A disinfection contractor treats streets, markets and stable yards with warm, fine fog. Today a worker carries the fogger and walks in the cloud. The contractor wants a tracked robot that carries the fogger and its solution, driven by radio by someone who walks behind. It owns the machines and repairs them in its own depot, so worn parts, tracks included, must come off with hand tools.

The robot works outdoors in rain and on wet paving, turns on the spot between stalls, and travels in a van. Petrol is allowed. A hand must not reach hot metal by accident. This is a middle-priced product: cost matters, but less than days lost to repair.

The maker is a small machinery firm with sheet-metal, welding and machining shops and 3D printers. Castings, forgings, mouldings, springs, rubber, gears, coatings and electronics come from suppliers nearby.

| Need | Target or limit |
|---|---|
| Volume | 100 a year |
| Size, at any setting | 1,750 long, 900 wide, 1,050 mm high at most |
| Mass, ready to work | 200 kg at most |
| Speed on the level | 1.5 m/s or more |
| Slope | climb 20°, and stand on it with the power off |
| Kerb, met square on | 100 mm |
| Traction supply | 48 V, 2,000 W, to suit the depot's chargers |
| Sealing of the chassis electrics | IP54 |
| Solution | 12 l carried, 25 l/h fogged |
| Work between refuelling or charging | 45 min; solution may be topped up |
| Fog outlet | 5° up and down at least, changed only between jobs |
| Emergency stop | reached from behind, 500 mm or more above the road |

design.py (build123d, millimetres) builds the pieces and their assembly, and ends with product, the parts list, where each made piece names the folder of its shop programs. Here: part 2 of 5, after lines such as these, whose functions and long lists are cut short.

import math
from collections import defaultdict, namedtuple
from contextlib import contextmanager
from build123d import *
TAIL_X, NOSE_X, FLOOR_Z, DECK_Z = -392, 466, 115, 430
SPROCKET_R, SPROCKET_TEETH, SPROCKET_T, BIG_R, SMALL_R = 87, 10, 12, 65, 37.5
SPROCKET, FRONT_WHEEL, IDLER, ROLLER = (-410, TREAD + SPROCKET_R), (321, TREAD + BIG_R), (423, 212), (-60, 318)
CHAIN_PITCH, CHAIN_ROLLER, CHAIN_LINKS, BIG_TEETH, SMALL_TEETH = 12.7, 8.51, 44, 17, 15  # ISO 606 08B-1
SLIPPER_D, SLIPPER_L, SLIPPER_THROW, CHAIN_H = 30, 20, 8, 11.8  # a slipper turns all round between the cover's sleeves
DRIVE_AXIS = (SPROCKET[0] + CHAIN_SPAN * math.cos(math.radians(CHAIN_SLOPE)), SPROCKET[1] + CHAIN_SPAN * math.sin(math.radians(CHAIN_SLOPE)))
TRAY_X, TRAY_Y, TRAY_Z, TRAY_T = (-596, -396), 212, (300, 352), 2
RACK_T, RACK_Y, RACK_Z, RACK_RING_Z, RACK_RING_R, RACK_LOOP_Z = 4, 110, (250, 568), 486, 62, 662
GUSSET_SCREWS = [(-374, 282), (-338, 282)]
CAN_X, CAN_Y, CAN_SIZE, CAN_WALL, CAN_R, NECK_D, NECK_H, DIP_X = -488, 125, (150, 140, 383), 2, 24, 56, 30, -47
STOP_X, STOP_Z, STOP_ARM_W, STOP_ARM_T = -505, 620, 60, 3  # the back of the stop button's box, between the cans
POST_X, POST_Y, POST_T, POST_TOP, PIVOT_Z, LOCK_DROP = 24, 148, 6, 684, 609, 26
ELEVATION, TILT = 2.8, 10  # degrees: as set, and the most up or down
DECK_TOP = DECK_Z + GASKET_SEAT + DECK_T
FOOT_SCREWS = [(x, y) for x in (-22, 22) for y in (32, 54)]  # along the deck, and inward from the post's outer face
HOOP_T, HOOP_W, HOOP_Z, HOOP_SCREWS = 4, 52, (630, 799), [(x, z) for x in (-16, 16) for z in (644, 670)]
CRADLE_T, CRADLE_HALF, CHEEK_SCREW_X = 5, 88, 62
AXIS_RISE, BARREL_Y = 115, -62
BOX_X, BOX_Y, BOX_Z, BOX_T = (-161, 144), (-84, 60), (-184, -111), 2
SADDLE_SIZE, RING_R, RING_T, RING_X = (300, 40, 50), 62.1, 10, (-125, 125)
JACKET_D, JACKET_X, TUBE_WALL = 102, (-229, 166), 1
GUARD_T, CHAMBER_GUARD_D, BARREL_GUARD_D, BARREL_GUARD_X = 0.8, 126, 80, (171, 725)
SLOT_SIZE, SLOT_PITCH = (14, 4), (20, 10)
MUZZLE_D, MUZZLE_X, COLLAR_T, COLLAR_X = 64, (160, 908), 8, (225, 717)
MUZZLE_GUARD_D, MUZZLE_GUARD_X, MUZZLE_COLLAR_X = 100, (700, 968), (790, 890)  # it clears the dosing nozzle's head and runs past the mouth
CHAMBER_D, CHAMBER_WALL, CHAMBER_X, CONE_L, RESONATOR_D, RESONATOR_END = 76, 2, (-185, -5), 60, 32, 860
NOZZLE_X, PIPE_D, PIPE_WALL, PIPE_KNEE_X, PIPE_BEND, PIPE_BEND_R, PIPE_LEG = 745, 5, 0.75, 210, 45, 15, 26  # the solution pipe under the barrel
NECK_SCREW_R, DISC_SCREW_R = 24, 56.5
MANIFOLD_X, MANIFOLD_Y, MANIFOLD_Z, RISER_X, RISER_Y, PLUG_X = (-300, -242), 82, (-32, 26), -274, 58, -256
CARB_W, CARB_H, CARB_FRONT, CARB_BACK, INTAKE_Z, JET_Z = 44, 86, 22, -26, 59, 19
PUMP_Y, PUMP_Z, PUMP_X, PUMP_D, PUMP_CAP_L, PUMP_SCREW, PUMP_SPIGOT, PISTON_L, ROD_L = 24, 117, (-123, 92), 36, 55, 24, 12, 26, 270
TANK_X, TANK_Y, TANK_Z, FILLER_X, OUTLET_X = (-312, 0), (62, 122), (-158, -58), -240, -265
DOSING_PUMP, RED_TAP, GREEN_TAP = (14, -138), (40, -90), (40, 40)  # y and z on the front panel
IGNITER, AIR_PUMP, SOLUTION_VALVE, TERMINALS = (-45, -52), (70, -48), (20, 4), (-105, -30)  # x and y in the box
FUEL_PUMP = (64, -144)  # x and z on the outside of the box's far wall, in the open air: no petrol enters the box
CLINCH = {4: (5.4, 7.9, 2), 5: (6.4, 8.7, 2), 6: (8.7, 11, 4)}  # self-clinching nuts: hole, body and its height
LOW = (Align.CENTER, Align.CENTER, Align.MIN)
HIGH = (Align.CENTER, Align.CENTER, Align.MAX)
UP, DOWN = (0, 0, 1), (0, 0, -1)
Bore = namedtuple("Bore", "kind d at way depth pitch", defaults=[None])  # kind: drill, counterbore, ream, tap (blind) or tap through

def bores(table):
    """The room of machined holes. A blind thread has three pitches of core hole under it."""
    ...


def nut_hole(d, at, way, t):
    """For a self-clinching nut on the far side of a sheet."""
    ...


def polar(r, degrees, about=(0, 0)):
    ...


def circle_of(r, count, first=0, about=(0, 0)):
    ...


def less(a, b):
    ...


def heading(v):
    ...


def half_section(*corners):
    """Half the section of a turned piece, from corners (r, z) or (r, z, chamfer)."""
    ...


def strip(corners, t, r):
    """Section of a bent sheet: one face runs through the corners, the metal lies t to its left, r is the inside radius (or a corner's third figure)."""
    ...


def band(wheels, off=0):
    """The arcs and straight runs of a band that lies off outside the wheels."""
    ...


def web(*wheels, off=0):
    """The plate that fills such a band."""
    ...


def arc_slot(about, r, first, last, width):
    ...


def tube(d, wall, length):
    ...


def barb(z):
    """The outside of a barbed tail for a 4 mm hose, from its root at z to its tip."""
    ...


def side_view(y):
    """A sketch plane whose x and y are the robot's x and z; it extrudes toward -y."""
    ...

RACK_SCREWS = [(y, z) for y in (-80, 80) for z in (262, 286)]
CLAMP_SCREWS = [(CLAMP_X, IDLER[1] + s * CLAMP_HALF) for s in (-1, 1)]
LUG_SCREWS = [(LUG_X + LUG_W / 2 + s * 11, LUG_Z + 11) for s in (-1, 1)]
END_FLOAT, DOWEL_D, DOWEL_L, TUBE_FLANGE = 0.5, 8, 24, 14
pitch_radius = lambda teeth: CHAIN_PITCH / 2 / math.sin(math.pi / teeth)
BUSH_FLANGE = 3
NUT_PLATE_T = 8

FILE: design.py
NUT_PLATE_BORES = [Bore("tap through", 8, (*p, NUT_PLATE_T), DOWN, NUT_PLATE_T) for p in CLAMP_SCREWS + LUG_SCREWS]


def make_nut_plate():
    with BuildPart() as plate:
        with BuildSketch():
            add(web(*((p, 11) for p in (*LUG_SCREWS, *CLAMP_SCREWS[::-1]))))
        extrude(amount=NUT_PLATE_T)
        add(bores(NUT_PLATE_BORES), mode=Mode.SUBTRACT)
    return plate.part


# ======================================================================== Rack and cans

TRAY_MID, TRAY_L = sum(TRAY_X) / 2, TRAY_X[1] - TRAY_X[0]


def make_tray():
    low, high = TRAY_Z
    with BuildPart() as tray:
        with BuildSketch(Plane.XZ):
            add(strip([(TRAY_X[0], high), (TRAY_X[0], low), (TRAY_X[1], low), (TRAY_X[1], high)], TRAY_T, TRAY_T))
        extrude(amount=TRAY_Y - 2 * TRAY_T, both=True)
        with BuildSketch(Plane.YZ.offset(TRAY_MID)):
            add(strip([(-TRAY_Y, high), (-TRAY_Y, low), (TRAY_Y, low), (TRAY_Y, high)], TRAY_T, TRAY_T))
        extrude(amount=TRAY_L / 2 - 2 * TRAY_T, both=True)
        with BuildSketch(Plane.XZ):  # a window and two slots in each end
            with Locations((TRAY_X[0] + 50, low + 23)):
                RectangleRounded(48, 26, 11)
            with Locations((TRAY_X[0] + 126, low + 15), (TRAY_X[0] + 126, low + 35)):
                SlotOverall(60, 10)
        extrude(amount=TRAY_Y, both=True, mode=Mode.SUBTRACT)
        with BuildSketch(Plane.YZ.offset(TRAY_MID)):  # two rows of short slots in front and behind
            with Locations((0, low + 25)):
                with GridLocations(46, 20, 9, 2):
                    SlotOverall(28, 8)
        extrude(amount=TRAY_L / 2, both=True, mode=Mode.SUBTRACT)
        with BuildSketch(Plane.XY.offset(low)):  # drains
            with Locations((CAN_X, -CAN_Y), (CAN_X, 0), (CAN_X, CAN_Y)):
                Circle(35)
        extrude(amount=TRAY_T, mode=Mode.SUBTRACT)
    return tray.part


def make_can_keeper():
    with BuildPart() as keeper:
        with BuildSketch():
            with Locations((TRAY_MID, 0)):
                RectangleRounded(TRAY_L - 2 * TRAY_T, 2 * (TRAY_Y - TRAY_T), 2)
            with Locations((CAN_X, -CAN_Y), (CAN_X, CAN_Y)):
                RectangleRounded(CAN_SIZE[0] + 3, CAN_SIZE[1] + 3, CAN_R + 1.5, mode=Mode.SUBTRACT)
            with Locations((CAN_X, 0)):
                RectangleRounded(CAN_SIZE[0], 70, 15, mode=Mode.SUBTRACT)
        extrude(amount=TRAY_T)
    return keeper.part


def make_gusset():
    with BuildPart() as gusset:
        with BuildSketch() as outline:
            Polygon((TRAY_X[0] + 6, TRAY_Z[0]), (TRAY_X[0] + 6, TRAY_Z[0] - 5), (TAIL_X, 262), (-322, 262), (-322, TRAY_Z[0]), align=None)
            fillet(outline.vertices().group_by(Axis.X)[-1], 6)
            with Locations(*GUSSET_SCREWS):
                Circle(4.5, mode=Mode.SUBTRACT)
        extrude(amount=RACK_T)
    return gusset.part


def make_rack_frame():
    flat, ears = RACK_Y - 2 * RACK_T, 346
    with BuildPart() as frame:
        with BuildSketch(Plane.XY.offset(ears)):
            add(strip([(27, RACK_Y), (0, RACK_Y), (0, -RACK_Y), (27, -RACK_Y)], RACK_T, RACK_T))
        extrude(amount=RACK_Z[1] - ears)
        with BuildSketch(Plane.YZ):
            with Locations((0, (RACK_Z[0] + ears) / 2 + 5)):
                RectangleRounded(2 * flat - 8, ears - RACK_Z[0] + 10, 5)
            with Locations((0, (RACK_Z[1] + RACK_LOOP_Z) / 2 - 15)):
                RectangleRounded(112, RACK_LOOP_Z - RACK_Z[1] + 30, 18)
        extrude(amount=RACK_T)
        with BuildSketch(Plane.YZ):
            with Locations((0, 401)):
                RectangleRounded(2 * flat - 32, 78, 5)
            with Locations((0, RACK_RING_Z)):
                Circle(RACK_RING_R + 24, mode=Mode.SUBTRACT)
                Circle(RACK_RING_R)
            with Locations((0, (RACK_Z[1] + RACK_LOOP_Z) / 2 - 9)):
                RectangleRounded(72, RACK_LOOP_Z - RACK_Z[1] - 18, 8)
            with Locations((-68, 545), (68, 545)):
                Circle(7)
            with Locations(*RACK_SCREWS):
                Circle(3.3)
        extrude(amount=RACK_T, mode=Mode.SUBTRACT)
    return frame.part


STOP_SCREWS = [(-20, -27), (20, 27)]  # across and up on the stop button's box
STOP_ARM_BORES = [nut_hole(4, (STOP_X, -y, STOP_Z + z), (1, 0, 0), STOP_ARM_T) for y, z in STOP_SCREWS]


def make_stop_arm():
    with BuildPart() as piece:
        with BuildSketch(Plane.XZ):
            add(strip([(TAIL_X - RACK_T, RACK_LOOP_Z), (STOP_X, RACK_LOOP_Z), (STOP_X, STOP_Z - 36)], STOP_ARM_T, STOP_ARM_T))
        extrude(amount=STOP_ARM_W / 2, both=True)
        add(bores(STOP_ARM_BORES), mode=Mode.SUBTRACT)
    return piece.part


def can_body(wall=0):
    """The can's closed outside, or the room that lies wall inside it."""
    with BuildPart() as can:
        with BuildSketch(Plane.XY.offset(wall)):
            RectangleRounded(CAN_SIZE[0] - 2 * wall, CAN_SIZE[1] - 2 * wall, CAN_R - wall)
        extrude(amount=CAN_SIZE[2] - 2 * wall)
        fillet(can.edges().group_by(Axis.Z)[-1], 18 - wall)
        fillet(can.edges().group_by(Axis.Z)[0], 10 - wall)
    return can.part


def make_can():
    with BuildPart() as can:
        add(can_body())
        with Locations((0, 0, CAN_SIZE[2])):
            Cylinder(NECK_D / 2, NECK_H, align=LOW)
            Cylinder(NECK_D / 2 - 3, 2 * NECK_H, mode=Mode.SUBTRACT)
            with Locations((DIP_X, 0)):
                Cylinder(6, CAN_WALL, align=HIGH, mode=Mode.SUBTRACT)
        add(can_body(CAN_WALL), mode=Mode.SUBTRACT)
    return can.part


Cap = namedtuple("Cap", "d thread pitch deep flutes vent")
CAN_CAP, FUEL_CAP, CAP_TOP, FLUTE_D = Cap(72, NECK_D, 3, 22, 16, 1.5), Cap(48, 36, 2, 14, 12, 5), 5, 8


def screw_cap(cap):
    """z = 0 is the floor that presses the seal on the neck; a vent lets air follow the liquid."""
    r, relief = cap.thread / 2, 2 * cap.pitch
    with BuildPart() as piece:
        revolve(half_section((r, -cap.deep), (cap.d / 2, -cap.deep, 0.5), (cap.d / 2, CAP_TOP, 2), (cap.vent / 2, CAP_TOP), (cap.vent / 2, 0), (r + 0.3, 0), (r + 0.3, -relief), (r, -relief)), Axis.Z)
        with PolarLocations(cap.d / 2 + FLUTE_D / 2 - 1.5, cap.flutes):
            Cylinder(FLUTE_D / 2, 2 * (cap.deep + CAP_TOP), mode=Mode.SUBTRACT)
    return piece.part


SEAL_T, SEAL_HEIGHT = 2, 1.6  # the flat seal under the fuel cap, free and squeezed


def make_can_cap():
    return screw_cap(CAN_CAP)


# ======================================================================== Fogger mount

POST_BORES = [Bore("tap through", 6, (x, 0, z), (0, 1, 0), POST_T) for x, z in HOOP_SCREWS]


def make_post():
    """Its outer face lies on y = 0, and its foot turns inward to +y."""
    with BuildPart() as post:
        with BuildSketch(Plane.YZ):
            add(strip([(0, POST_TOP), (0, DECK_TOP), (68, DECK_TOP)], POST_T, 8))
        extrude(amount=38, both=True)
        with BuildSketch(Plane.XZ):
            for s in (-1, 1):
                Polygon((s * 38, DECK_TOP + 30), (s * 29, DECK_TOP + 105), (s * 27, POST_TOP), (s * 38, POST_TOP), align=None)
            with Locations((0, PIVOT_Z)):
                Circle(4.1)
            add(arc_slot((0, PIVOT_Z), LOCK_DROP, 270 - TILT, 270 + TILT, 8.4))
        extrude(amount=-POST_T, mode=Mode.SUBTRACT)
        with BuildSketch(Plane.XY.offset(DECK_TOP)):
            with Locations(*FOOT_SCREWS):
                Circle(4.5)
        extrude(amount=POST_T, mode=Mode.SUBTRACT)
        add(bores(POST_BORES), mode=Mode.SUBTRACT)
    return post.part


def make_hoop():
    y = POST_Y + HOOP_T
    with BuildPart() as hoop:
        with BuildSketch(Plane.YZ):
            add(strip([(y, HOOP_Z[0]), (y, HOOP_Z[1]), (-y, HOOP_Z[1]), (-y, HOOP_Z[0])], HOOP_T, 8))
        extrude(amount=HOOP_W / 2, both=True)
        with BuildSketch(Plane.XZ):
            with Locations(*HOOP_SCREWS):
                Circle(3.3)
        extrude(amount=y, both=True, mode=Mode.SUBTRACT)
    return hoop.part


CRADLE_Y, CRADLE_Z = (BOX_Y[0] - CRADLE_T, POST_Y - POST_T), (BOX_Z[0] - CRADLE_T, 13 - AXIS_RISE)
TRUNNION_Z = (-AXIS_RISE, -AXIS_RISE - LOCK_DROP)
CHEEK_SCREWS, BASE_SCREWS = [(s * CHEEK_SCREW_X, -140) for s in (-1, 1)], [(s * CHEEK_SCREW_X, 40) for s in (-1, 1)]


def make_cradle():
    with BuildPart() as cradle:
        with BuildSketch(Plane.YZ):
            add(strip([(CRADLE_Y[0], CRADLE_Z[1]), (CRADLE_Y[0], CRADLE_Z[0]), (CRADLE_Y[1], CRADLE_Z[0]), (CRADLE_Y[1], CRADLE_Z[1])], CRADLE_T, CRADLE_T))
        extrude(amount=CRADLE_HALF, both=True)
        with BuildSketch(Plane.XY.offset(CRADLE_Z[0])):  # the far cheek is narrow
            for s in (-1, 1):
                Polygon((s * CRADLE_HALF, 55), (s * 35, 110), (s * 35, CRADLE_Y[1]), (s * CRADLE_HALF, CRADLE_Y[1]), align=None)
            with Locations((0, -12)):
                RectangleRounded(120, 72, 15)
        extrude(amount=CRADLE_Z[1] - CRADLE_Z[0], mode=Mode.SUBTRACT)
        with BuildSketch(Plane.XY.offset(CRADLE_Z[0])):
            with Locations(*BASE_SCREWS):
                Circle(2.75)
        extrude(amount=CRADLE_T, mode=Mode.SUBTRACT)
        with BuildSketch(side_view(BOX_Y[0])):
            with Locations(*CHEEK_SCREWS):
                Circle(2.75)
        extrude(amount=CRADLE_T, mode=Mode.SUBTRACT)
        with BuildSketch(side_view(CRADLE_Y[1])):
            with Locations(*[(0, z) for z in TRUNNION_Z]):
                Circle(4.5)
        extrude(amount=CRADLE_T, mode=Mode.SUBTRACT)
    return cradle.part


BLOCK_SECTION, BLOCK_L, PAD_L = (30, 50), POST_Y - POST_T + CRADLE_Y[0], 10
PIVOT_BLOCK_BORES = [Bore("tap", 8, (0, s * LOCK_DROP / 2, BLOCK_L), DOWN, 18) for s in (-1, 1)]
PIVOT_PAD_BORES = [Bore("tap through", 8, (0, s * LOCK_DROP / 2, PAD_L), DOWN, PAD_L) for s in (-1, 1)]


def trunnion(length, table):
    with BuildPart() as block:
        Box(*BLOCK_SECTION, length, align=LOW)
        add(bores(table), mode=Mode.SUBTRACT)
    return block.part


def make_pivot_block():
    return trunnion(BLOCK_L, PIVOT_BLOCK_BORES)


def make_pivot_pad():
    return trunnion(PAD_L, PIVOT_PAD_BORES)


# ======================================================================== Fogger: base, tank and starting pump

PAN_Y = (BOX_Y[0] + BOX_T, BOX_Y[1] - BOX_T)
HOOD_SCREWS = [(-120, -168), (120, -168)]
BOX_GLAND, BOX_GROMMET, HOOD_GROMMETS = (-45, -148), (20, -148), [(-85, -8), (60, -8)]
DOSING_SCREWS = [(-27, 0), (27, 0)]
BOX_UNITS = [(IGNITER, (42, 0)), (AIR_PUMP, (0, 22)), (SOLUTION_VALVE, (0, 18)), (TERMINALS, (0, 40))]  # each with the half span of its two screws
BOX_UNIT_SCREWS = [(at[0] + s * half[0], at[1] + s * half[1]) for at, half in BOX_UNITS for s in (-1, 1)]
PUMP_POST_X = (PUMP_X[0] - PUMP_SCREW, PUMP_X[1] + PUMP_SCREW)
POST_FOOT_SCREWS = [(x + s * 7, PUMP_Y + 2) for x in PUMP_POST_X for s in (-1, 1)]
HANGER_X, HANGER_T = -85, 3
HANGER_SCREWS = [(HANGER_X + k * 60, 46) for k in (-1, 0, 1)]
PAN_NUTS = [nut_hole(5, at, way, BOX_T) for at, way in (
    *(((x, PAN_Y[0], z), (0, 1, 0)) for x, z in CHEEK_SCREWS), *(((x, PAN_Y[1], z), (0, -1, 0)) for x, z in HOOD_SCREWS), *(((*p, BOX_Z[0]), UP) for p in BASE_SCREWS))]
PAN_STUDS = [*(Bore("drill", 4, (*p, BOX_Z[0]), UP, BOX_T) for p in BOX_UNIT_SCREWS),
             *(Bore("drill", 4, (BOX_X[1] - BOX_T, DOSING_PUMP[0] + y, DOSING_PUMP[1]), (1, 0, 0), BOX_T) for y, _ in DOSING_SCREWS)]
FOGGER_PAN_BORES = PAN_NUTS + PAN_STUDS


def make_fogger_pan():
    low, rim, top = BOX_Z[0], BOX_Z[1] - BOX_T - 0.5, GREEN_TAP[1] + 25
    with BuildPart() as pan:
        with BuildSketch(side_view(sum(PAN_Y) / 2)):
            add(strip([(BOX_X[0], rim), (BOX_X[0], low), (BOX_X[1], low), (BOX_X[1], top)], BOX_T, BOX_T))
        extrude(amount=(PAN_Y[1] - PAN_Y[0]) / 2 - 2 * BOX_T, both=True)
        with BuildSketch(Plane.YZ.offset(sum(BOX_X) / 2)):
            add(strip([(PAN_Y[0], rim - 14), (PAN_Y[0], low), (PAN_Y[1], low), (PAN_Y[1], rim - 14)], BOX_T, BOX_T))
        extrude(amount=(BOX_X[1] - BOX_X[0]) / 2 - 2 * BOX_T, both=True)
        with BuildSketch(Plane.YZ.offset(BOX_X[1])):  # the front wall rises beside the chamber as the panel for the taps
            Polygon((PAN_Y[0], rim), (-38, rim), (10, -62), (10, top), (PAN_Y[0], top), align=None)
            with Locations(RED_TAP, GREEN_TAP):
                Circle(5.15)
            with Locations(DOSING_PUMP):
                Circle(20.25)
        extrude(amount=-BOX_T, mode=Mode.SUBTRACT)
        with BuildSketch(Plane.YZ.offset(BOX_X[0])):
            with Locations(BOX_GLAND):
                Circle(10.15)
            with Locations(BOX_GROMMET):
                Circle(12.5)
        extrude(amount=BOX_T, mode=Mode.SUBTRACT)
        add(bores(FOGGER_PAN_BORES), mode=Mode.SUBTRACT)
    return pan.part


HOOD_STUDS = [Bore("drill", 4, (FUEL_PUMP[0], PAN_Y[1], FUEL_PUMP[1] + s * 18), (0, 1, 0), BOX_T) for s in (-1, 1)]
FOGGER_HOOD_BORES = [nut_hole(5, (*p, BOX_Z[1]), DOWN, BOX_T) for p in POST_FOOT_SCREWS + HANGER_SCREWS] + HOOD_STUDS


def make_fogger_hood():
    skirt = BOX_Z[0] + 7
    with BuildPart() as hood:
        with BuildSketch(Plane.YZ.offset(BOX_X[0])):
            add(strip([(BOX_Y[1], skirt), (BOX_Y[1], BOX_Z[1]), (BOX_Y[0], BOX_Z[1]), (BOX_Y[0], skirt)], BOX_T, BOX_T))
        extrude(amount=BOX_X[1] - BOX_X[0] - BOX_T - 0.5)
        with BuildSketch(Plane.XY.offset(BOX_Z[1])):
            with Locations(*[(x, BARREL_Y) for x in RING_X]):
                Circle(3.3)
            with Locations(*HOOD_GROMMETS):
                Circle(12.5)
        extrude(amount=-BOX_T, mode=Mode.SUBTRACT)
        for y, screws in ((PAN_Y[0], CHEEK_SCREWS), (BOX_Y[1], HOOD_SCREWS)):
            with BuildSketch(side_view(y)):
                with Locations(*screws):
                    Circle(2.75)
            extrude(amount=BOX_T, mode=Mode.SUBTRACT)
        add(bores(FOGGER_HOOD_BORES), mode=Mode.SUBTRACT)
    return hood.part


SADDLE_MITRE = 20
SADDLE_BORES = [Bore("drill", 6.6, (x, 0, SADDLE_SIZE[2] / 2), DOWN, SADDLE_SIZE[2]) for x in RING_X]


def make_saddle():
    length, w, h = SADDLE_SIZE
    lean = h / 2 * math.tan(math.radians(SADDLE_MITRE))
    with BuildPart() as saddle:
        with BuildSketch(Plane.YZ):
            RectangleRounded(w, h, 4)
            RectangleRounded(w - 4, h - 4, 2, mode=Mode.SUBTRACT)
        extrude(amount=length, both=True)
        with BuildSketch(Plane.XZ):
            Polygon((-length / 2 - lean, -h / 2), (length / 2 - lean, -h / 2), (length / 2 + lean, h / 2), (lean - length / 2, h / 2), align=None)
        extrude(amount=w, both=True, mode=Mode.INTERSECT)
        add(bores(SADDLE_BORES), mode=Mode.SUBTRACT)
    return saddle.part


def make_saddle_sleeve():  # keeps the screws from crushing the saddle
    return tube(12, 2.5, SADDLE_SIZE[2] - 4.1)


TANK_SECTION, TANK_L = (TANK_Y[1] - TANK_Y[0], TANK_Z[1] - TANK_Z[0]), TANK_X[1] - TANK_X[0]
FUEL_TANK_BORES = [Bore("drill", 25, (FILLER_X, 0, TANK_SECTION[1] / 2), DOWN, TUBE_WALL), Bore("drill", 8, (OUTLET_X, 0, -TANK_SECTION[1] / 2), UP, TUBE_WALL)]


def make_fuel_tank():  # 1.8 litres
    with BuildPart() as tank:
        with BuildSketch(Plane.YZ.offset(TANK_X[0])):
            RectangleRounded(*TANK_SECTION, 2 * TUBE_WALL)
            RectangleRounded(*(v - 2 * TUBE_WALL for v in TANK_SECTION), TUBE_WALL, mode=Mode.SUBTRACT)
        extrude(amount=TANK_L)
        add(bores(FUEL_TANK_BORES), mode=Mode.SUBTRACT)
    return tank.part


def make_tank_end():
    with BuildPart() as end:
        with BuildSketch():
            RectangleRounded(*TANK_SECTION, 2 * TUBE_WALL)
        extrude(amount=TUBE_WALL)
    return end.part


FILLER_H = 28


def make_filler_neck():
    r = FUEL_CAP.thread / 2
    with BuildPart() as neck:
        revolve(half_section((10.5, -TUBE_WALL), (12.45, -TUBE_WALL), (12.45, 0), (15, 0), (15, FILLER_H - 12), (r, FILLER_H - 12), (r, FILLER_H, 1.5), (10.5, FILLER_H)), Axis.Z)
    return neck.part


def make_fuel_seal():
    return tube(FUEL_CAP.thread - 1, 7, SEAL_T)


FUEL_CAP_BORES = [Bore("tap through", FUEL_CAP.vent, (0, 0, CAP_TOP), DOWN, CAP_TOP)]  # for the vent valve


def make_fuel_cap():
    return screw_cap(FUEL_CAP)


def make_tank_outlet():  # tail for a 4 mm hose
    with BuildPart() as outlet:
        revolve(half_section((1.25, -TUBE_WALL), (3.95, -TUBE_WALL), (3.95, 0), (6, 0), (6, 3), *barb(3), (1.25, 13)), Axis.Z)
    return outlet.part


def make_tank_hanger():
    with BuildPart() as hanger:
        with BuildSketch(Plane.YZ.offset(HANGER_X)):
            add(strip([(38, BOX_Z[1]), (TANK_Y[0], BOX_Z[1]), (TANK_Y[0], BOX_Z[1] + 40)], HANGER_T, HANGER_T))
        extrude(amount=70, both=True)
        with BuildSketch(Plane.XY.offset(BOX_Z[1])):
            with Locations(*HANGER_SCREWS):
                Circle(2.75)
        extrude(amount=HANGER_T, mode=Mode.SUBTRACT)
    return hanger.part


PUMP_FLAT, PUMP_FLAT_L, PUMP_POST_T, PUMP_POST_Y = 17, 29, 3, BARREL_Y + CHAMBER_GUARD_D / 2


def make_pump_post():
    top = PUMP_Z - PUMP_FLAT
    with BuildPart() as post:
        with BuildSketch(Plane.YZ):
            add(strip([(PUMP_Y + 10, top), (PUMP_POST_Y, top), (PUMP_POST_Y, BOX_Z[1]), (PUMP_Y + 12, BOX_Z[1])], PUMP_POST_T, PUMP_POST_T))
        extrude(amount=14, both=True)
        with BuildSketch(side_view(PUMP_POST_Y + PUMP_POST_T)):  # an ear is screwed to a ring of the engine
            Polygon((0, -20), (14, -20), (30, -8), (30, 8), (14, 20), (0, 20), align=None)
        extrude(amount=PUMP_POST_T)
        with BuildSketch(side_view(PUMP_POST_Y + PUMP_POST_T)):
            with Locations(*[(ring_x - x, 0) for ring_x, x in zip(RING_X, PUMP_POST_X)]):
                Circle(3)
        extrude(amount=PUMP_POST_T, mode=Mode.SUBTRACT)
        with Locations((0, PUMP_Y, top)):
            Cylinder(3, PUMP_POST_T, align=HIGH, mode=Mode.SUBTRACT)
        with Locations(*[(x - PUMP_POST_X[0], y, BOX_Z[1]) for x, y in POST_FOOT_SCREWS[:2]]):
            Cylinder(2.75, PUMP_POST_T, align=LOW, mode=Mode.SUBTRACT)
    return post.part


PUMP_BORE, PUMP_L = PUMP_D - 2 * TUBE_WALL, PUMP_X[1] - PUMP_X[0]
LEAD_IN_ANGLE, LEAD_IN_L, LEAD_IN_LIP_R, LEAD_IN_BLEND_R = 15, 1.8, 0.2, 2  # ISO 3601-2: each mouth opens to 35 for the piston's O-ring, 34.6 in its groove
PUMP_BARREL_BORES = [Bore("drill", 4, (PUMP_D / 2, 0, PUMP_L - PUMP_SPIGOT - 4), (-1, 0, 0), 3)]  # vents the room behind the piston


def make_pump_barrel():
    r, bore = PUMP_D / 2, PUMP_BORE / 2
    mouth = bore + LEAD_IN_L * math.tan(math.radians(LEAD_IN_ANGLE))
    with BuildPart() as barrel:
        with BuildSketch(Plane.XZ) as wall:
            Polygon((mouth, 0), (r, 0), (r, PUMP_L), (mouth, PUMP_L), (bore, PUMP_L - LEAD_IN_L), (bore, LEAD_IN_L), align=None)
            fillet(wall.vertices().group_by(Axis.X)[1], LEAD_IN_LIP_R)
            fillet(wall.vertices().group_by(Axis.X)[0], LEAD_IN_BLEND_R)
        revolve(axis=Axis.Z)
        add(bores(PUMP_BARREL_BORES), mode=Mode.SUBTRACT)
    return barrel.part


PUMP_CAP_SCREW = Bore("tap", 5, (PUMP_FLAT, 0, PUMP_SCREW), (-1, 0, 0), 8.5)
PUMP_INLET = (0, -PUMP_D / 2 - 1, 14)
PUMP_CAP_BORE = Bore("drill", 8.2, (0, 0, -PUMP_SPIGOT), UP, 40)
PUMP_GUIDE_BORES = [PUMP_CAP_SCREW, PUMP_CAP_BORE]
PUMP_FOOT_BORES = [*PUMP_GUIDE_BORES, Bore("tap", 5, (0, 0, PUMP_CAP_L), DOWN, 8), Bore("tap through", 5, PUMP_INLET, (0, 1, 0), 16)]


def pump_cap(bore, table):
    r = PUMP_D / 2 + 1
    with BuildPart() as cap:
        revolve(half_section((bore / 2, -PUMP_SPIGOT), (PUMP_BORE / 2 - 0.05, -PUMP_SPIGOT, 0.8), (PUMP_BORE / 2 - 0.05, 0), (r, 0, 0.5), (r, PUMP_CAP_L - 14), (r - 5, PUMP_CAP_L), (bore / 2, PUMP_CAP_L)), Axis.Z)
        with Locations((PUMP_FLAT + 5, 0, PUMP_SCREW)):
            Box(10, 2 * r, PUMP_FLAT_L, mode=Mode.SUBTRACT)
        add(bores(table), mode=Mode.SUBTRACT)
    return cap.part


def make_pump_guide():
    return pump_cap(PUMP_CAP_BORE.d, PUMP_GUIDE_BORES)


def make_pump_foot():
    return pump_cap(4.2, PUMP_FOOT_BORES)


PISTON_BORES, GRIP_L = [Bore("tap", 8, (0, 0, PISTON_L), DOWN, 18)], 72


def make_piston():  # its O-ring is squeezed 12 %
    r = PUMP_BORE / 2 - 0.25
    with BuildPart() as piston:
        revolve(half_section((0, 0), (r, 0, 1), (r, 7), (r - 1.95, 7), (r - 1.95, 11), (r, 11), (r, PISTON_L, 1), (0, PISTON_L)), Axis.Z)
        add(bores(PISTON_BORES), mode=Mode.SUBTRACT)
    return piston.part


def make_pump_rod():
    with BuildPart() as rod:
        revolve(half_section((0, 0), (4, 0, 0.5), (4, ROD_L, 0.5), (0, ROD_L)), Axis.Z)
    return rod.part


PUMP_GRIP_BORES = [Bore("tap", 8, (0, 0, 0), UP, 22)]


def make_pump_grip():
    with BuildPart() as grip:
        revolve(half_section((0, 0), (9, 0), (11.5, 8), (11.5, GRIP_L, 3), (0, GRIP_L)), Axis.Z)
        add(bores(PUMP_GRIP_BORES), mode=Mode.SUBTRACT)
    return grip.part


# ======================================================================== Fogger: engine. z runs along the barrel and +x points down

GUARD_SLIDE = 3  # the hot muzzle tube grows more than its guard, which slides in slots under the pipe keeper, on ceramic paste
# gap: degrees open underneath; screws: where along it; posts: the pump posts are screwed through it; slide: how much longer than wide its rear holes are
Guard = namedtuple("Guard", "d length gap rows margin screws posts slide", defaults=[False, 0])
CHAMBER_GUARD = Guard(CHAMBER_GUARD_D, JACKET_X[1] - JACKET_X[0], 44, 33, 10, [x - JACKET_X[0] for x in RING_X], True)
BARREL_GUARD = Guard(BARREL_GUARD_D, BARREL_GUARD_X[1] - BARREL_GUARD_X[0], 12, 23, 20, [x + COLLAR_T / 2 - BARREL_GUARD_X[0] for x in COLLAR_X], slide=GUARD_SLIDE)
MUZZLE_GUARD = Guard(MUZZLE_GUARD_D, MUZZLE_GUARD_X[1] - MUZZLE_GUARD_X[0], 2, 29, 10, [x + COLLAR_T / 2 - MUZZLE_GUARD_X[0] for x in MUZZLE_COLLAR_X])
GUARD_SCREW_ANGLE = 50


def guard_holes(guard):
    """Each screw hole: its angle from underneath, its place along, and its length and width."""
    return [(degrees, z, (d + slide, d)) for z, slide in zip(guard.screws, (guard.slide, 0)) for degrees, d in [(GUARD_SCREW_ANGLE, 4.5), (360 - GUARD_SCREW_ANGLE, 4.5)] + [(90, 5.5)] * guard.posts]


def guard_slots(guard):
    """Staggered rows of slots, each as its distance round the middle of the sheet from the top and its place along. None lies under a screw's head."""
    count = int((guard.length - 2 * guard.margin - SLOT_SIZE[0]) // SLOT_PITCH[0]) + 1
    first = (guard.length - (count - 1) * SLOT_PITCH[0]) / 2
    holes = [(math.radians(degrees - 180) * (guard.d - GUARD_T) / 2, z) for degrees, z, _ in guard_holes(guard)]
    slots = [((row - (guard.rows - 1) / 2) * SLOT_PITCH[1], first + (k + row % 2 / 2) * SLOT_PITCH[0]) for row in range(guard.rows) for k in range(count - row % 2)]
    return [(run, z) for run, z in slots if all(abs(run - hole[0]) > 6 or abs(z - hole[1]) > 12 for hole in holes)]


def guard_punch(length, width):
    """The room of a slot or a round hole."""
    with BuildPart() as room:
        with BuildSketch():
            if length > width:
                SlotOverall(length, width)
            else:
                Circle(width / 2)
        extrude(amount=3)
    return room.part


def perforated(guard):
    r = guard.d / 2
    radial = lambda degrees, z: Plane((*polar(r - 2, degrees), z), x_dir=UP, z_dir=(*polar(1, degrees), 0)).location
    with BuildPart() as piece:
        revolve(half_section((r - GUARD_T, 0), (r, 0), (r, guard.length), (r - GUARD_T, guard.length)).rotate(Axis.Z, guard.gap / 2), Axis.Z, 360 - guard.gap)
        with Locations([radial(180 + math.degrees(run / (r - GUARD_T / 2)), z) for run, z in guard_slots(guard)]):
            add(guard_punch(*SLOT_SIZE), mode=Mode.SUBTRACT, clean=False)
        add([radial(degrees, z) * guard_punch(*size) for degrees, z, size in guard_holes(guard)], mode=Mode.SUBTRACT, clean=False)
    return piece.part


def make_chamber_guard():
    return perforated(CHAMBER_GUARD)


def make_barrel_guard():
    return perforated(BARREL_GUARD)


def make_muzzle_guard():
    return perforated(MUZZLE_GUARD)


def guard_taps(r, t, depth):
    return [Bore("tap through", 4, (*polar(r, s * GUARD_SCREW_ANGLE), t / 2), (*polar(-1, s * GUARD_SCREW_ANGLE), 0), depth) for s in (-1, 1)]


RING_FLAT = -BOX_Z[1] - SADDLE_SIZE[2]
SADDLE_RING_BORES = [Bore("tap through", 6, (RING_FLAT, 0, RING_T / 2), (-1, 0, 0), 10.5), Bore("tap through", 5, (0, RING_R, RING_T / 2), (0, -1, 0), 11.5), *guard_taps(RING_R, RING_T, 11.5)]
GUARD_STRIP = (86, 56, 1.5)  # along the barrel, across and thick
GUARD_STRIP_SCREWS = [((RING_T - GUARD_STRIP[0]) / 2, s * 6) for s in (-1, 1)]
END_RING_BORES = [Bore("tap through", 5, (*p, 0), UP, RING_T) for p in circle_of(DISC_SCREW_R, 4, 45)] + [
    Bore("tap through", 4, (RING_FLAT, y, RING_T / 2), (-1, 0, 0), 11) for _, y in GUARD_STRIP_SCREWS]


def jacket_ring(table):
    with BuildPart() as ring:
        with BuildSketch():
            Circle(RING_R)
            Circle(JACKET_D / 2 + 0.1, mode=Mode.SUBTRACT)
            with Locations((RING_FLAT + 5, 0)):
                Rectangle(10, 60, mode=Mode.SUBTRACT)
        extrude(amount=RING_T)
        add(bores(table), mode=Mode.SUBTRACT)
    return ring.part


def make_saddle_ring():
    return jacket_ring(SADDLE_RING_BORES)


def make_end_ring():
    return jacket_ring(END_RING_BORES)


def make_guard_strip():  # it closes the chamber guard's gap behind the saddle
    with BuildPart() as piece:
        with BuildSketch():
            RectangleRounded(*GUARD_STRIP[:2], 3)
            with Locations(*GUARD_STRIP_SCREWS):
                Circle(2.25, mode=Mode.SUBTRACT)
            with Locations((8, 0)):
                with GridLocations(*SLOT_PITCH, 3, 5):
                    SlotOverall(*SLOT_SIZE, mode=Mode.SUBTRACT)
        extrude(amount=GUARD_STRIP[2])
    return piece.part


def make_jacket():
    return tube(JACKET_D, TUBE_WALL, JACKET_X[1] - JACKET_X[0])


def make_front_disc():
    with BuildPart() as disc:
        with BuildSketch():
            Circle(CHAMBER_GUARD_D / 2 + 1)
            Circle(MUZZLE_D / 2 + 0.1, mode=Mode.SUBTRACT)
        extrude(amount=BARREL_GUARD_X[0] - JACKET_X[1])
    return disc.part


GROWTH, NOZZLE_SLOT_W = 12, 15  # the hot pulse tube grows 7, and 10 while the jacket is still cold, and takes the dosing nozzle and its pipe forward with it
NOZZLE_SLOT_L = GROWTH + 22  # the nozzle ring's boss stays clear of both ends
NOZZLE_SLOT_Z = NOZZLE_X - MUZZLE_X[0] + GROWTH / 2


def make_muzzle_tube():
    with BuildPart() as piece:
        add(tube(MUZZLE_D, TUBE_WALL, MUZZLE_X[1] - MUZZLE_X[0]))
        with BuildSketch(Plane((0, 0, NOZZLE_SLOT_Z), x_dir=UP, z_dir=(1, 0, 0))):
            SlotOverall(NOZZLE_SLOT_L, NOZZLE_SLOT_W)
        extrude(amount=MUZZLE_D, mode=Mode.SUBTRACT)
    return piece.part


COLLAR_R = BARREL_GUARD_D / 2 - GUARD_T - 0.1
GUARD_COLLAR_BORES = guard_taps(COLLAR_R, COLLAR_T, 7.5)


def make_guard_collar():
    with BuildPart() as collar:
        with BuildSketch():
            Circle(COLLAR_R)
            Circle(MUZZLE_D / 2 + 0.1, mode=Mode.SUBTRACT)
            with Locations((COLLAR_R, 0)):
                Rectangle(20, PIPE_D + 1, mode=Mode.SUBTRACT)  # the solution pipe slides in here
        extrude(amount=COLLAR_T)
        add(bores(GUARD_COLLAR_BORES), mode=Mode.SUBTRACT)
    return collar.part


def make_guard_spacer():  # welded inside the muzzle guard, it stands on a collar
    return tube(8, 1.5, MUZZLE_GUARD_D / 2 - GUARD_T - COLLAR_R - 0.35)


REAR_DISC_T, NECK_SCREWS, FLANGE_R, NECK_GASKET_T = 2, circle_of(NECK_SCREW_R, 4, 45), 30, 1


def make_rear_disc():
    with BuildPart() as disc:
        with BuildSketch():
            Circle(CHAMBER_GUARD_D / 2)
            Circle(FLANGE_R + 0.1, mode=Mode.SUBTRACT)
            with Locations(*circle_of(DISC_SCREW_R, 4, 45)):
                Circle(2.75, mode=Mode.SUBTRACT)
            with PolarLocations(41.5, 20):  # cooling air is drawn in here, from the gap before the manifold: 2280 mm2, too narrow for a finger
                SlotOverall(16, 8, mode=Mode.SUBTRACT)
        extrude(amount=REAR_DISC_T)
    return disc.part


HEAD_X, SWIRL_L, THROAT_R, THROAT_WALL = MANIFOLD_X[1] + NECK_GASKET_T, 12, 11, 1.5
HEAD_L, FLANGE_L = CHAMBER_X[0] - HEAD_X, JACKET_X[0] - HEAD_X
CHAMBER_HEAD_BORES = [Bore("tap through", 5, (*p, 0), UP, FLANGE_L + 2) for p in NECK_SCREWS]

def make_chamber_head():
    """The manifold's flange, a thin neck in the incoming cooling air, and the chamber's end wall. The neck is the heat break: it conducts 0.06 W/K."""
    spigot, neck = CHAMBER_D / 2 - CHAMBER_WALL - 0.1, THROAT_R + THROAT_WALL
    with BuildPart() as head:
        revolve(half_section((12, 0, 0.4), (FLANGE_R, 0, 0.5), (FLANGE_R, FLANGE_L), (FLANGE_R + 2, FLANGE_L), (FLANGE_R + 2, FLANGE_L + 2), (neck, FLANGE_L + 2), (neck, HEAD_L - 4), (CHAMBER_D / 2, HEAD_L - 4),
                             (CHAMBER_D / 2, HEAD_L), (spigot, HEAD_L), (spigot, HEAD_L + 3, 0.5), (THROAT_R, HEAD_L + 3), (THROAT_R, SWIRL_L), (12, SWIRL_L)), Axis.Z)
        add(bores(CHAMBER_HEAD_BORES), mode=Mode.SUBTRACT)
    return head.part


SWIRL_SLANT = 9
SWIRL_INSERT_BORES = [Bore("drill", 5.5, tuple((turn * Pos(7, -1.1, -1)).position), tuple((turn * Pos(0, *polar(1, 90 - SWIRL_SLANT))).position), SWIRL_L + 2.5) for turn in (Rot(Z=60 * k) for k in range(6))]


def make_swirl_insert():
    with BuildPart() as insert:
        revolve(half_section((2.5, 0), (12.015, 0, 0.3), (12.015, SWIRL_L, 0.3), (2.5, SWIRL_L)), Axis.Z)
        add(bores(SWIRL_INSERT_BORES), mode=Mode.SUBTRACT)
    return insert.part


def make_chamber():
    return tube(CHAMBER_D, CHAMBER_WALL, CHAMBER_X[1] - CHAMBER_X[0])


CONE_BEND = 4
CONE_INSIDE = [(RESONATOR_D / 2 - TUBE_WALL, 0), (22, 0), (CHAMBER_D / 2 - CHAMBER_WALL, CONE_L - 14), (CHAMBER_D / 2 - CHAMBER_WALL, CONE_L - CHAMBER_WALL)]


def make_chamber_cone():  # spun; z = 0 is the inside of its narrow end
    with BuildPart() as cone:
        with BuildSketch(Plane.XZ):
            add(strip(CONE_INSIDE[::-1], CHAMBER_WALL, CONE_BEND))
        revolve(axis=Axis.Z)
    return cone.part


RESONATOR_X = CHAMBER_X[1] + CONE_L
RESONATOR_BORES = [Bore("drill", 6, (RESONATOR_D / 2, 0, NOZZLE_X - RESONATOR_X), (-1, 0, 0), 4)]


def make_resonator():
    with BuildPart() as piece:
        add(tube(RESONATOR_D, TUBE_WALL, RESONATOR_END - RESONATOR_X))
        add(bores(RESONATOR_BORES), mode=Mode.SUBTRACT)
    return piece.part


SPIDER_R, SPIDER_T, NOZZLE_SEAT = MUZZLE_D / 2 - TUBE_WALL - 0.4, 12, 29.8
NOZZLE_RING_BORES = [Bore("tap through", 8, (NOZZLE_SEAT, 0, SPIDER_T / 2), (-1, 0, 0), 14.5, 1)]


def make_nozzle_ring():  # three legs centre the resonator, slide clear of the muzzle tube's slot and leave 1400 mm2 to the cooling air; the boss takes the dosing nozzle
    with BuildPart() as ring:
        with BuildSketch():
            Circle(RESONATOR_D / 2 + 4)
            Rectangle(NOZZLE_SEAT, 14, align=(Align.MIN, Align.CENTER))
            with PolarLocations(0, 3, 60):
                Rectangle(SPIDER_R, 6, align=(Align.MIN, Align.CENTER))
            Circle(RESONATOR_D / 2 + 0.15, mode=Mode.SUBTRACT)
        extrude(amount=SPIDER_T)
        add(bores(NOZZLE_RING_BORES), mode=Mode.SUBTRACT)
    return ring.part


Jet = namedtuple("Jet", "shank tip orifice")  # lengths under the collar; the thread is M8 x 1
DOSING_JET, FUEL_JET, JET_COLLAR, JET_FLATS, JET_BORE_L = Jet(24, 8, 1.4), Jet(12, 7, 0.8), (6.5, 5), 11, 28
BANJO_D, BANJO_H, COPPER_RING = 14, 10, (8.2, 12, 1)
BANJO_MID = COPPER_RING[2] + BANJO_H / 2
PIPE_R = NOZZLE_SEAT + BANJO_MID  # from the barrel's axis
DOSING_NOZZLE_BORES = [Bore("drill", DOSING_JET.orifice, (0, 3.2, -BANJO_MID), (0, -1, 0), 2.6)]


def spanner_flats():
    return [Pos(s * (JET_FLATS / 2 + 2), 0) * Box(4, 2 * JET_COLLAR[0], JET_COLLAR[1], align=LOW, mode=Mode.PRIVATE) for s in (-1, 1)]


def make_dosing_nozzle():
    """A banjo bolt, whose cross hole meters 30 litres an hour; z = 0 is the underside of its head."""
    (r, h), size = JET_COLLAR, DOSING_JET
    end = -size.shank - size.tip
    with BuildPart() as piece:
        revolve(half_section((1.25, end), (2.5, end, 0.5), (2.5, -size.shank), (4, -size.shank, 0.8), (4, -BANJO_H), (3.2, -BANJO_H), (3.2, -3), (4, -3), (4, 0), (r, 0), (r, h, 0.5), (0, h),
                             (0, 1.5 - BANJO_MID), (1.25, 1.5 - BANJO_MID)), Axis.Z)
        add(spanner_flats() + bores(DOSING_NOZZLE_BORES), mode=Mode.SUBTRACT)
    return piece.part


BANJO_BORES = [Bore("drill", PIPE_D + 0.1, (BANJO_D / 2, 0, BANJO_H / 2), (-1, 0, 0), 5)]


def make_banjo():
    with BuildPart() as banjo:
        revolve(half_section((4.1, 0), (BANJO_D / 2, 0, 0.4), (BANJO_D / 2, BANJO_H, 0.4), (4.1, BANJO_H)), Axis.Z)
        add(bores(BANJO_BORES), mode=Mode.SUBTRACT)
    return banjo.part


PIPE_PATH = [(PIPE_R, 0, NOZZLE_X - 4.5), (PIPE_R, 0, PIPE_KNEE_X), (PIPE_R + PIPE_LEG * math.sin(math.radians(PIPE_BEND)), 0, PIPE_KNEE_X - PIPE_LEG * math.cos(math.radians(PIPE_BEND)))]


def make_solution_pipe():  # it lies in the slit of the barrel guard and bends out at the cool end
    with BuildPart() as pipe:
        with BuildLine():
            FilletPolyline(*PIPE_PATH, radius=PIPE_BEND_R)
        with BuildSketch(Plane(PIPE_PATH[0])):
            Circle(PIPE_D / 2)
            Circle(PIPE_D / 2 - PIPE_WALL, mode=Mode.SUBTRACT)
        sweep()
    return pipe.part


def make_pipe_tail():  # z = 0 is the pipe's end
    socket = PIPE_D / 2 + 0.05
    with BuildPart() as piece:
        revolve(half_section((socket, -4), (4, -4, 0.3), (4, 3, 0.3), *barb(3), (1.25, 13), (1.25, 0), (socket, 0)), Axis.Z)
    return piece.part


KEEPER_T, KEEPER_W, KEEPER_ARC = 1, 12, 124


def make_pipe_keeper():  # it bridges the guard's slit under the pipe
    r = BARREL_GUARD_D / 2
    with BuildPart() as keeper:
        revolve(half_section((r, -KEEPER_W / 2), (r + KEEPER_T, -KEEPER_W / 2), (r + KEEPER_T, KEEPER_W / 2), (r, KEEPER_W / 2)).rotate(Axis.Z, -KEEPER_ARC / 2), Axis.Z, KEEPER_ARC)
        add(bores(Bore("drill", 4.5, (*polar(r - 1, s * GUARD_SCREW_ANGLE), 0), (*polar(1, s * GUARD_SCREW_ANGLE), 0), 3) for s in (-1, 1)), mode=Mode.SUBTRACT)
    return keeper.part


def make_fuel_jet():  # z = 0 is the underside of its collar
    (r, h), size = JET_COLLAR, FUEL_JET
    end = -size.shank - size.tip
    with BuildPart() as piece:
        revolve(half_section((size.orifice / 2, end), (2.5, end, 0.5), (2.5, -size.shank), (4, -size.shank, 0.8), (4, -2), (3.3, -2), (3.3, 0), (r, 0), (r, h, 0.5), *barb(h),
                             (1.25, h + 10), (1.25, h + 10 - JET_BORE_L), (size.orifice / 2, h + 10 - JET_BORE_L)), Axis.Z)
        add(spanner_flats(), mode=Mode.SUBTRACT)
    return piece.part


def make_neck_gasket():
    with BuildPart() as gasket:
        with BuildSketch():
            Circle(FLANGE_R)
            Circle(THROAT_R, mode=Mode.SUBTRACT)
            with Locations(*NECK_SCREWS):
                Circle(2.75, mode=Mode.SUBTRACT)
        extrude(amount=NECK_GASKET_T)
    return gasket.part


# ======================================================================== Fogger: intake, in the fogger's axes about the barrel

CARB_SCREWS, INTAKE_COVER_SCREWS = [(s * 9, s * 15) for s in (-1, 1)], [(-52, 12), (52, 12)]
MANIFOLD_L, LONG_HOLE, CARB_SEAT = MANIFOLD_X[1] - MANIFOLD_X[0], 5.8, 20
MANIFOLD_OUTLINE = [(-MANIFOLD_Y, MANIFOLD_Z[1]), (-MANIFOLD_Y, -15), (-45, MANIFOLD_Z[0]), (45, MANIFOLD_Z[0]), (MANIFOLD_Y, -15), (MANIFOLD_Y, MANIFOLD_Z[1])]
MANIFOLD_BORES = [
    Bore("drill", 2 * THROAT_R, (MANIFOLD_X[1], 0, 0), (-1, 0, 0), 40), *(Bore("drill", LONG_HOLE, (MANIFOLD_X[1], *p), (-1, 0, 0), MANIFOLD_L) for p in NECK_SCREWS),
    *(Bore("tap", 4, (MANIFOLD_X[0], *p), (1, 0, 0), 11) for p in INTAKE_COVER_SCREWS),
    *(Bore("drill", 16.5, (RISER_X, s * MANIFOLD_Y, 0), (0, -s, 0), MANIFOLD_Y) for s in (-1, 1)), *(Bore("tap", 18, (RISER_X, s * MANIFOLD_Y, 0), (0, -s, 0), 14, 1.5) for s in (-1, 1)),
    *(Bore("drill", 14, (RISER_X, s * RISER_Y, MANIFOLD_Z[1]), DOWN, MANIFOLD_Z[1]) for s in (-1, 1)),
    *(Bore("tap", 5, (RISER_X + x, s * RISER_Y + y, MANIFOLD_Z[1]), DOWN, 16) for s in (-1, 1) for x, y in CARB_SCREWS),
    Bore("tap through", 14, (PLUG_X, 0, MANIFOLD_Z[1]), DOWN, 18, 1.25)]  # spark plug M14 x 1.25


def make_manifold():
    with BuildPart() as manifold:
        with BuildSketch(Plane.YZ.offset(MANIFOLD_X[0])) as outline:
            Polygon(*MANIFOLD_OUTLINE, align=None)
            fillet(outline.vertices(), 4)
        extrude(amount=MANIFOLD_L)
        add(bores(MANIFOLD_BORES), mode=Mode.SUBTRACT)
    return manifold.part


WAIST_X, RING_SCREW_R, VALVE_ROOM = -16, 19.5, (31, 7)
AIR_X, AIR_TUBE_D, AIR_TUBE_Z = 1.5, 3, (JET_Z + 4, CARB_H - 9)
CARBURETTOR_BORES = [
    Bore("drill", 12, (0, 0, 0), UP, INTAKE_Z), *(Bore("drill", LONG_HOLE, (*p, 0), UP, CARB_H) for p in CARB_SCREWS),
    *(Bore("counterbore", 9, (*p, CARB_H), DOWN, CARB_SEAT) for p in CARB_SCREWS),
    Bore("drill", 16, (CARB_FRONT, 0, INTAKE_Z), (-1, 0, 0), 32), Bore("drill", 5.2, (CARB_FRONT, 0, JET_Z), (-1, 0, 0), CARB_FRONT), Bore("tap", 8, (CARB_FRONT, 0, JET_Z), (-1, 0, 0), 13, 1),
    *(Bore("tap", 4, (CARB_FRONT, 0, INTAKE_Z + s * RING_SCREW_R), (-1, 0, 0), 9) for s in (-1, 1)),
    Bore("tap through", 6, (WAIST_X, 0, JET_Z), (1, 0, 0), 11), Bore("drill", AIR_TUBE_D + 0.1, (AIR_X, 0, CARB_H), DOWN, CARB_H - INTAKE_Z - 7),
    Bore("tap", 5, (AIR_X, 0, CARB_H), DOWN, 6)]


def make_carburettor():
    with BuildPart() as body:
        with BuildSketch(Plane.XZ) as outline:
            Polygon((CARB_BACK, 0), (CARB_FRONT, 0), (CARB_FRONT, CARB_H), (CARB_BACK, CARB_H), (CARB_BACK, 56), (WAIST_X, 46), (WAIST_X, 6), (CARB_BACK, 6), align=None)
            fillet(outline.vertices().group_by(Axis.X)[1], 6.5)
            fillet(outline.vertices().group_by(Axis.Y)[-1].sort_by(Axis.X)[0], 8)
        extrude(amount=CARB_W / 2, both=True)
        with Locations(Plane.YZ.offset(CARB_FRONT) * Pos(0, INTAKE_Z)):
            Cylinder(VALVE_ROOM[0] / 2, VALVE_ROOM[1], align=HIGH, mode=Mode.SUBTRACT)
        add(bores(CARBURETTOR_BORES), mode=Mode.SUBTRACT)
    return body.part


def make_air_tube():
    """It blows the starting air across the fuel jet's mouth at 38 m/s. Once the engine runs, its own air passes the waist beside jet and needle at 40 m/s or more."""
    return tube(AIR_TUBE_D, 0.75, AIR_TUBE_Z[1] - AIR_TUBE_Z[0])


CARB_GASKET_T = 3


def make_carburettor_gasket():  # an insulator, laid with jointing compound
    with BuildPart() as gasket:
        with BuildSketch():
            RectangleRounded(2 * CARB_FRONT, CARB_W, 4)
            Circle(7, mode=Mode.SUBTRACT)
            with Locations(*CARB_SCREWS):
                Circle(2.75, mode=Mode.SUBTRACT)
        extrude(amount=CARB_GASKET_T)
    return gasket.part


RING_FLOOR = 5
INTAKE_RING_BORES = [Bore("tap through", 4, (0, 0, 0), UP, RING_FLOOR), *(Bore("drill", 5.5, (*p, 0), UP, RING_FLOOR) for p in circle_of(9, 8)),
                     *(Bore("drill", 4.5, (*p, 0), UP, RING_FLOOR) for p in circle_of(RING_SCREW_R, 2))]


def make_intake_ring():
    with BuildPart() as ring:
        revolve(half_section((0, 0), (26.5, 0, 0.5), (26.5, 19, 1), (24, 19), (24, RING_FLOOR), (0, RING_FLOOR)), Axis.Z)
        add(bores(INTAKE_RING_BORES), mode=Mode.SUBTRACT)
    return ring.part


DIAPHRAGM_D, DIAPHRAGM_T, VALVE_LIFT, VALVE_STEM_D, VALVE_STOP_T = 26, 0.5, 1.2, 7, 1.5
VALVE_STOP_H = DIAPHRAGM_T + VALVE_LIFT + VALVE_STOP_T


def make_diaphragm():  # it floats on the stop's stem, between the ring's holes and the stop; the two pass 6 l/s at 10 kPa
    return tube(DIAPHRAGM_D, (DIAPHRAGM_D - VALVE_STEM_D - 0.4) / 2, DIAPHRAGM_T)


def make_valve_stop():
    stem, back = VALVE_STEM_D / 2, DIAPHRAGM_T + VALVE_LIFT
    with BuildPart() as piece:
        revolve(half_section((2.1, 0), (stem, 0), (stem, back), (11, back, 0.3), (11, VALVE_STOP_H), (2.1, VALVE_STOP_H)), Axis.Z)
    return piece.part


NEEDLE_L = 24


def make_needle():
    with BuildPart() as needle:
        revolve(half_section((0, 0), (0.3, 0), (1.5, 4), (3, 4, 0.6), (3, NEEDLE_L + 2), (2.3, NEEDLE_L + 2), (2.3, NEEDLE_L + 4), (7, NEEDLE_L + 4, 0.5), (7, NEEDLE_L + 10, 0.5), (0, NEEDLE_L + 10)), Axis.Z)
    return needle.part


COVER_DEPTH = 30


def make_intake_cover():
    """z = 0 is its outer face."""
    outline = [(-80, 88), (-80, -12), (-45, -30), (45, -30), (80, -12), (80, 88), (34, 88), (24, 48), (-24, 48), (-34, 88)]
    with BuildPart() as cover:
        with BuildSketch() as shield:
            Polygon(*outline, align=None)
            fillet(shield.vertices(), 8)
        extrude(amount=COVER_DEPTH - 0.5)
        offset(amount=-2.5, openings=cover.faces().sort_by(Axis.Z)[-1])
        chamfer(cover.faces().sort_by(Axis.Z)[0].edges(), 1.2)
        with Locations(*INTAKE_COVER_SCREWS):
            Cylinder(6, COVER_DEPTH, align=LOW)
            Cylinder(2.3, COVER_DEPTH, align=LOW, mode=Mode.SUBTRACT)
        with BuildSketch():  # vents
            with Locations((-57, 54), (57, 54), (0, 8)):
                with GridLocations(0, 11, 1, 4):
                    SlotOverall(28, 5)
        extrude(amount=3, mode=Mode.SUBTRACT)
    return cover.part


# ======================================================================== Bought: fasteners, bearings and seals

BUTTON_HEAD = {4: (7.6, 2.2, 2.5), 5: (9.5, 2.75, 3), 6: (10.5, 3.3, 4), 8: (14, 4.4, 5), 10: (17.5, 5.5, 6)}  # ISO 7380: across, high, key
CAP_HEAD = {3: (5.5, 3, 2.5), 5: (8.5, 5, 4), 6: (10, 6, 5), 8: (13, 8, 6), 10: (16, 10, 8)}  # ISO 4762
WASHERS = {"Washer": {6: (6.4, 12, 1.6), 8: (8.4, 16, 1.6), 10: (10.5, 20, 2)}, "Large washer": {6: (6.4, 18, 1.6), 8: (8.4, 24, 2), 10: (10.5, 30, 2.5)},  # ISO 7089, 7093
           "Spring washer": {5: (5.3, 11, 1.2), 8: (8.1, 14.8, 2)}, "Sealing washer": {8: (8.7, 14, 1)}}  # DIN 6796, DIN 127; bonded seal
NYLOC = {4: (7, 3.2, 5), 8: (13, 6.8, 9.2), 10: (16, 8.4, 11.4)}  # ISO 10511: across flats, height of the hexagon, height in all
THIN_NUTS = {6: (10, 3)}  # ISO 4035
BEARINGS = {6205: (25, 33.6, 52, 15), 6004: (20, 27, 42, 12), 6201: (12, 18.4, 32, 10)}  # all sealed, 2RS: bore, inner ring, outside, width


def turned(*corners):
    with BuildPart() as piece:
        revolve(half_section(*corners), Axis.Z)
    return piece.part


def hexagon(flats, z, high, chamfered=True):
    with BuildPart() as piece:
        with BuildSketch(Plane.XY.offset(z)):
            RegularPolygon(flats / 2, 6, major_radius=False)
        extrude(amount=high)
        if chamfered:
            add(turned((0, z), (0.6 * flats, z, 0.1 * flats), (0.6 * flats, z + high, 0.1 * flats), (0, z + high)) if high > 0.25 * flats else piece.part, mode=Mode.INTERSECT)
    return piece.part


def ring(bore, d, length):
    return tube(d, (d - bore) / 2, length)


def shank(d, length):
    return turned((0, -length), (d / 2, -length, 0.5), (d / 2, 0), (0, 0))


def make_button_screw(d, length):
    across, high, key = BUTTON_HEAD[d]
    with BuildPart() as screw:
        with BuildSketch(Plane.XZ):
            with BuildLine():
                Polyline((0.22 * across, high), (0, high), (0, 0), (across / 2, 0), (across / 2, 0.15 * high))
                RadiusArc((0.22 * across, high), (across / 2, 0.15 * high), 0.55 * across)
            make_face()
        revolve(axis=Axis.Z)
        add(shank(d, length))
        add(hexagon(key, 0.4 * high, high, False), mode=Mode.SUBTRACT)
    return screw.part


def make_cap_screw(d, length):
    across, high, key = CAP_HEAD[d]
    with BuildPart() as screw:
        add([turned((0, 0), (across / 2, 0), (across / 2, high, 0.1 * d), (0, high)), shank(d, length)])
        add(hexagon(key, 0.45 * high, high, False), mode=Mode.SUBTRACT)
    return screw.part


def make_set_screw(d, length):
    with BuildPart() as screw:
        add(shank(d, length))
        add(hexagon(d / 2, -d / 2, d, False), mode=Mode.SUBTRACT)
    return screw.part


def make_dowel():
    return turned((0, 0), (DOWEL_D / 2, 0, 0.8), (DOWEL_D / 2, DOWEL_L, 0.8), (0, DOWEL_L))


def make_nyloc_nut(d):
    flats, high, top = NYLOC[d]
    with BuildPart() as nut:
        add([hexagon(flats, 0, high), turned((0, high), (0.47 * flats, high), (0.47 * flats, top, 0.9), (0, top))])
        Cylinder(d / 2, top, align=LOW, mode=Mode.SUBTRACT)
    return nut.part


def make_clinch_nut(d):
    hole, body, high = CLINCH[d]
    return turned((d / 2, -0.9), (hole / 2, -0.9), (hole / 2, 0), (body / 2, 0), (body / 2, high), (d / 2, high))


def make_stud():
    return turned((0, 0), (2, 0), (2, 12, 0.45), (0, 12))


def make_panel_nut(d, flats, high):
    with BuildPart() as nut:
        add(hexagon(flats, 0, high))
        Cylinder(d / 2, high, align=LOW, mode=Mode.SUBTRACT)
    return nut.part


def make_inner_ring(number):
    bore, shoulder, _, width = BEARINGS[number]
    return turned((bore / 2, 0, 0.3), (shoulder / 2, 0), (shoulder / 2, width), (bore / 2, width, 0.3))


def make_outer_ring(number):
    _, shoulder, d, width = BEARINGS[number]
    return turned((shoulder / 2 + 0.3, 0), (d / 2, 0, 0.3), (d / 2, width, 0.3), (shoulder / 2 + 0.3, width))


def make_bush(bore, d, length):
    """z = 0 is the underside of its flange."""
    return turned((bore / 2, BUSH_FLANGE - length), (d / 2, BUSH_FLANGE - length, 0.3), (d / 2, 0), (d / 2 + 3, 0), (d / 2 + 3, BUSH_FLANGE), (bore / 2, BUSH_FLANGE, 0.3))


def make_shaft_seal():
    return turned((12.5, 0), (20, 0, 0.5), (20, 7, 0.5), (18.5, 7), (18.5, 1.6), (14.6, 1.6), (14.6, 6), (13.4, 6), (12.5, 4.8), (13.3, 1.6), (12.5, 0.6))


def make_key(size):
    """It lies as in its shaft, about z = 0."""
    with BuildPart() as key:
        with BuildSketch(Plane((0, 0, 0), x_dir=UP, z_dir=(1, 0, 0))):
            SlotOverall(size.length, size.width)
        extrude(amount=min(size.width, 7))
    return key.part


def make_piston_ring():
    with BuildPart() as piece:
        Torus((29 + 2.5) / 2, 2.5 / 2)
    return piece.part


def make_grommet(hole, bore, panel, d, lip):
    return turned((bore / 2, -panel - 2), (lip / 2, -panel - 2, 0.8), (lip / 2, -panel), (hole / 2, -panel), (hole / 2, 0), (d / 2, 0), (d / 2, 2, 0.8), (bore / 2, 2))


def make_cable_gland():
    with BuildPart() as gland:
        add([turned((0, -8), (10, -8, 0.7), (10, 0), (12.5, 0), (12.5, 1), (10.6, 1), (10.6, 7.5), (12, 7.5), (12, 27, 4), (0, 27)), hexagon(25, 1, 5.5, False), hexagon(25, 7.5, 10)])
        Cylinder(6.5, 60, mode=Mode.SUBTRACT)
    return gland.part


# ======================================================================== Bought: track and drive

WRAP = [(SPROCKET, SPROCKET_R), (FRONT_WHEEL, BIG_R), (IDLER, BIG_R), (ROLLER, SMALL_R)]
CHAIN_WHEELS = [(SPROCKET, pitch_radius(BIG_TEETH)), (DRIVE_AXIS, pitch_radius(SMALL_TEETH))]


def chain_pins():
    edges = band(CHAIN_WHEELS)
    spans = [e.length / (math.tau * e.radius / teeth if teeth else CHAIN_PITCH) for e, teeth in zip(edges, (BIG_TEETH, 0, SMALL_TEETH, 0))]
    pins = []
    for k in range(CHAIN_LINKS):
        run, n = k * sum(spans) / CHAIN_LINKS, 0
        while run > spans[n]:
            run, n = run - spans[n], n + 1
        pins.append(tuple(edges[n] @ (run / spans[n]))[:2])
    return pins


SPROCKET_TURN, CROSS_TURN = (heading(less(chain_pins()[k], axis)) for k, axis in ((0, SPROCKET), (CHAIN_LINKS // 2 + 4, DRIVE_AXIS)))  # where the keys point


def make_chain():
    pins = chain_pins()
    with BuildPart() as chain:
        with BuildSketch():
            with Locations(*pins):
                Circle(CHAIN_ROLLER / 2)
        extrude(amount=3.9, both=True)
        for first, z in ((0, 3.9), (0, -5.5), (1, 5.5), (1, -7.1)):  # inner and outer plates
            with BuildSketch(Plane.XY.offset(z)):
                for a, b in zip(pins[first::2], (pins + pins)[first + 1::2]):
                    SlotCenterPoint((Vector(a) + Vector(b)) / 2, b, CHAIN_H - first)
            extrude(amount=1.6)
        with BuildSketch():
            with Locations(*pins):
                Circle(4.45 / 2)
        extrude(amount=8.5, both=True)
    return chain.part


CHAIN_WHEEL_T, CHAIN_HUB_D, CHAIN_HUB_L, CHAIN_SET_Z = 7.2, 45, 28, 14
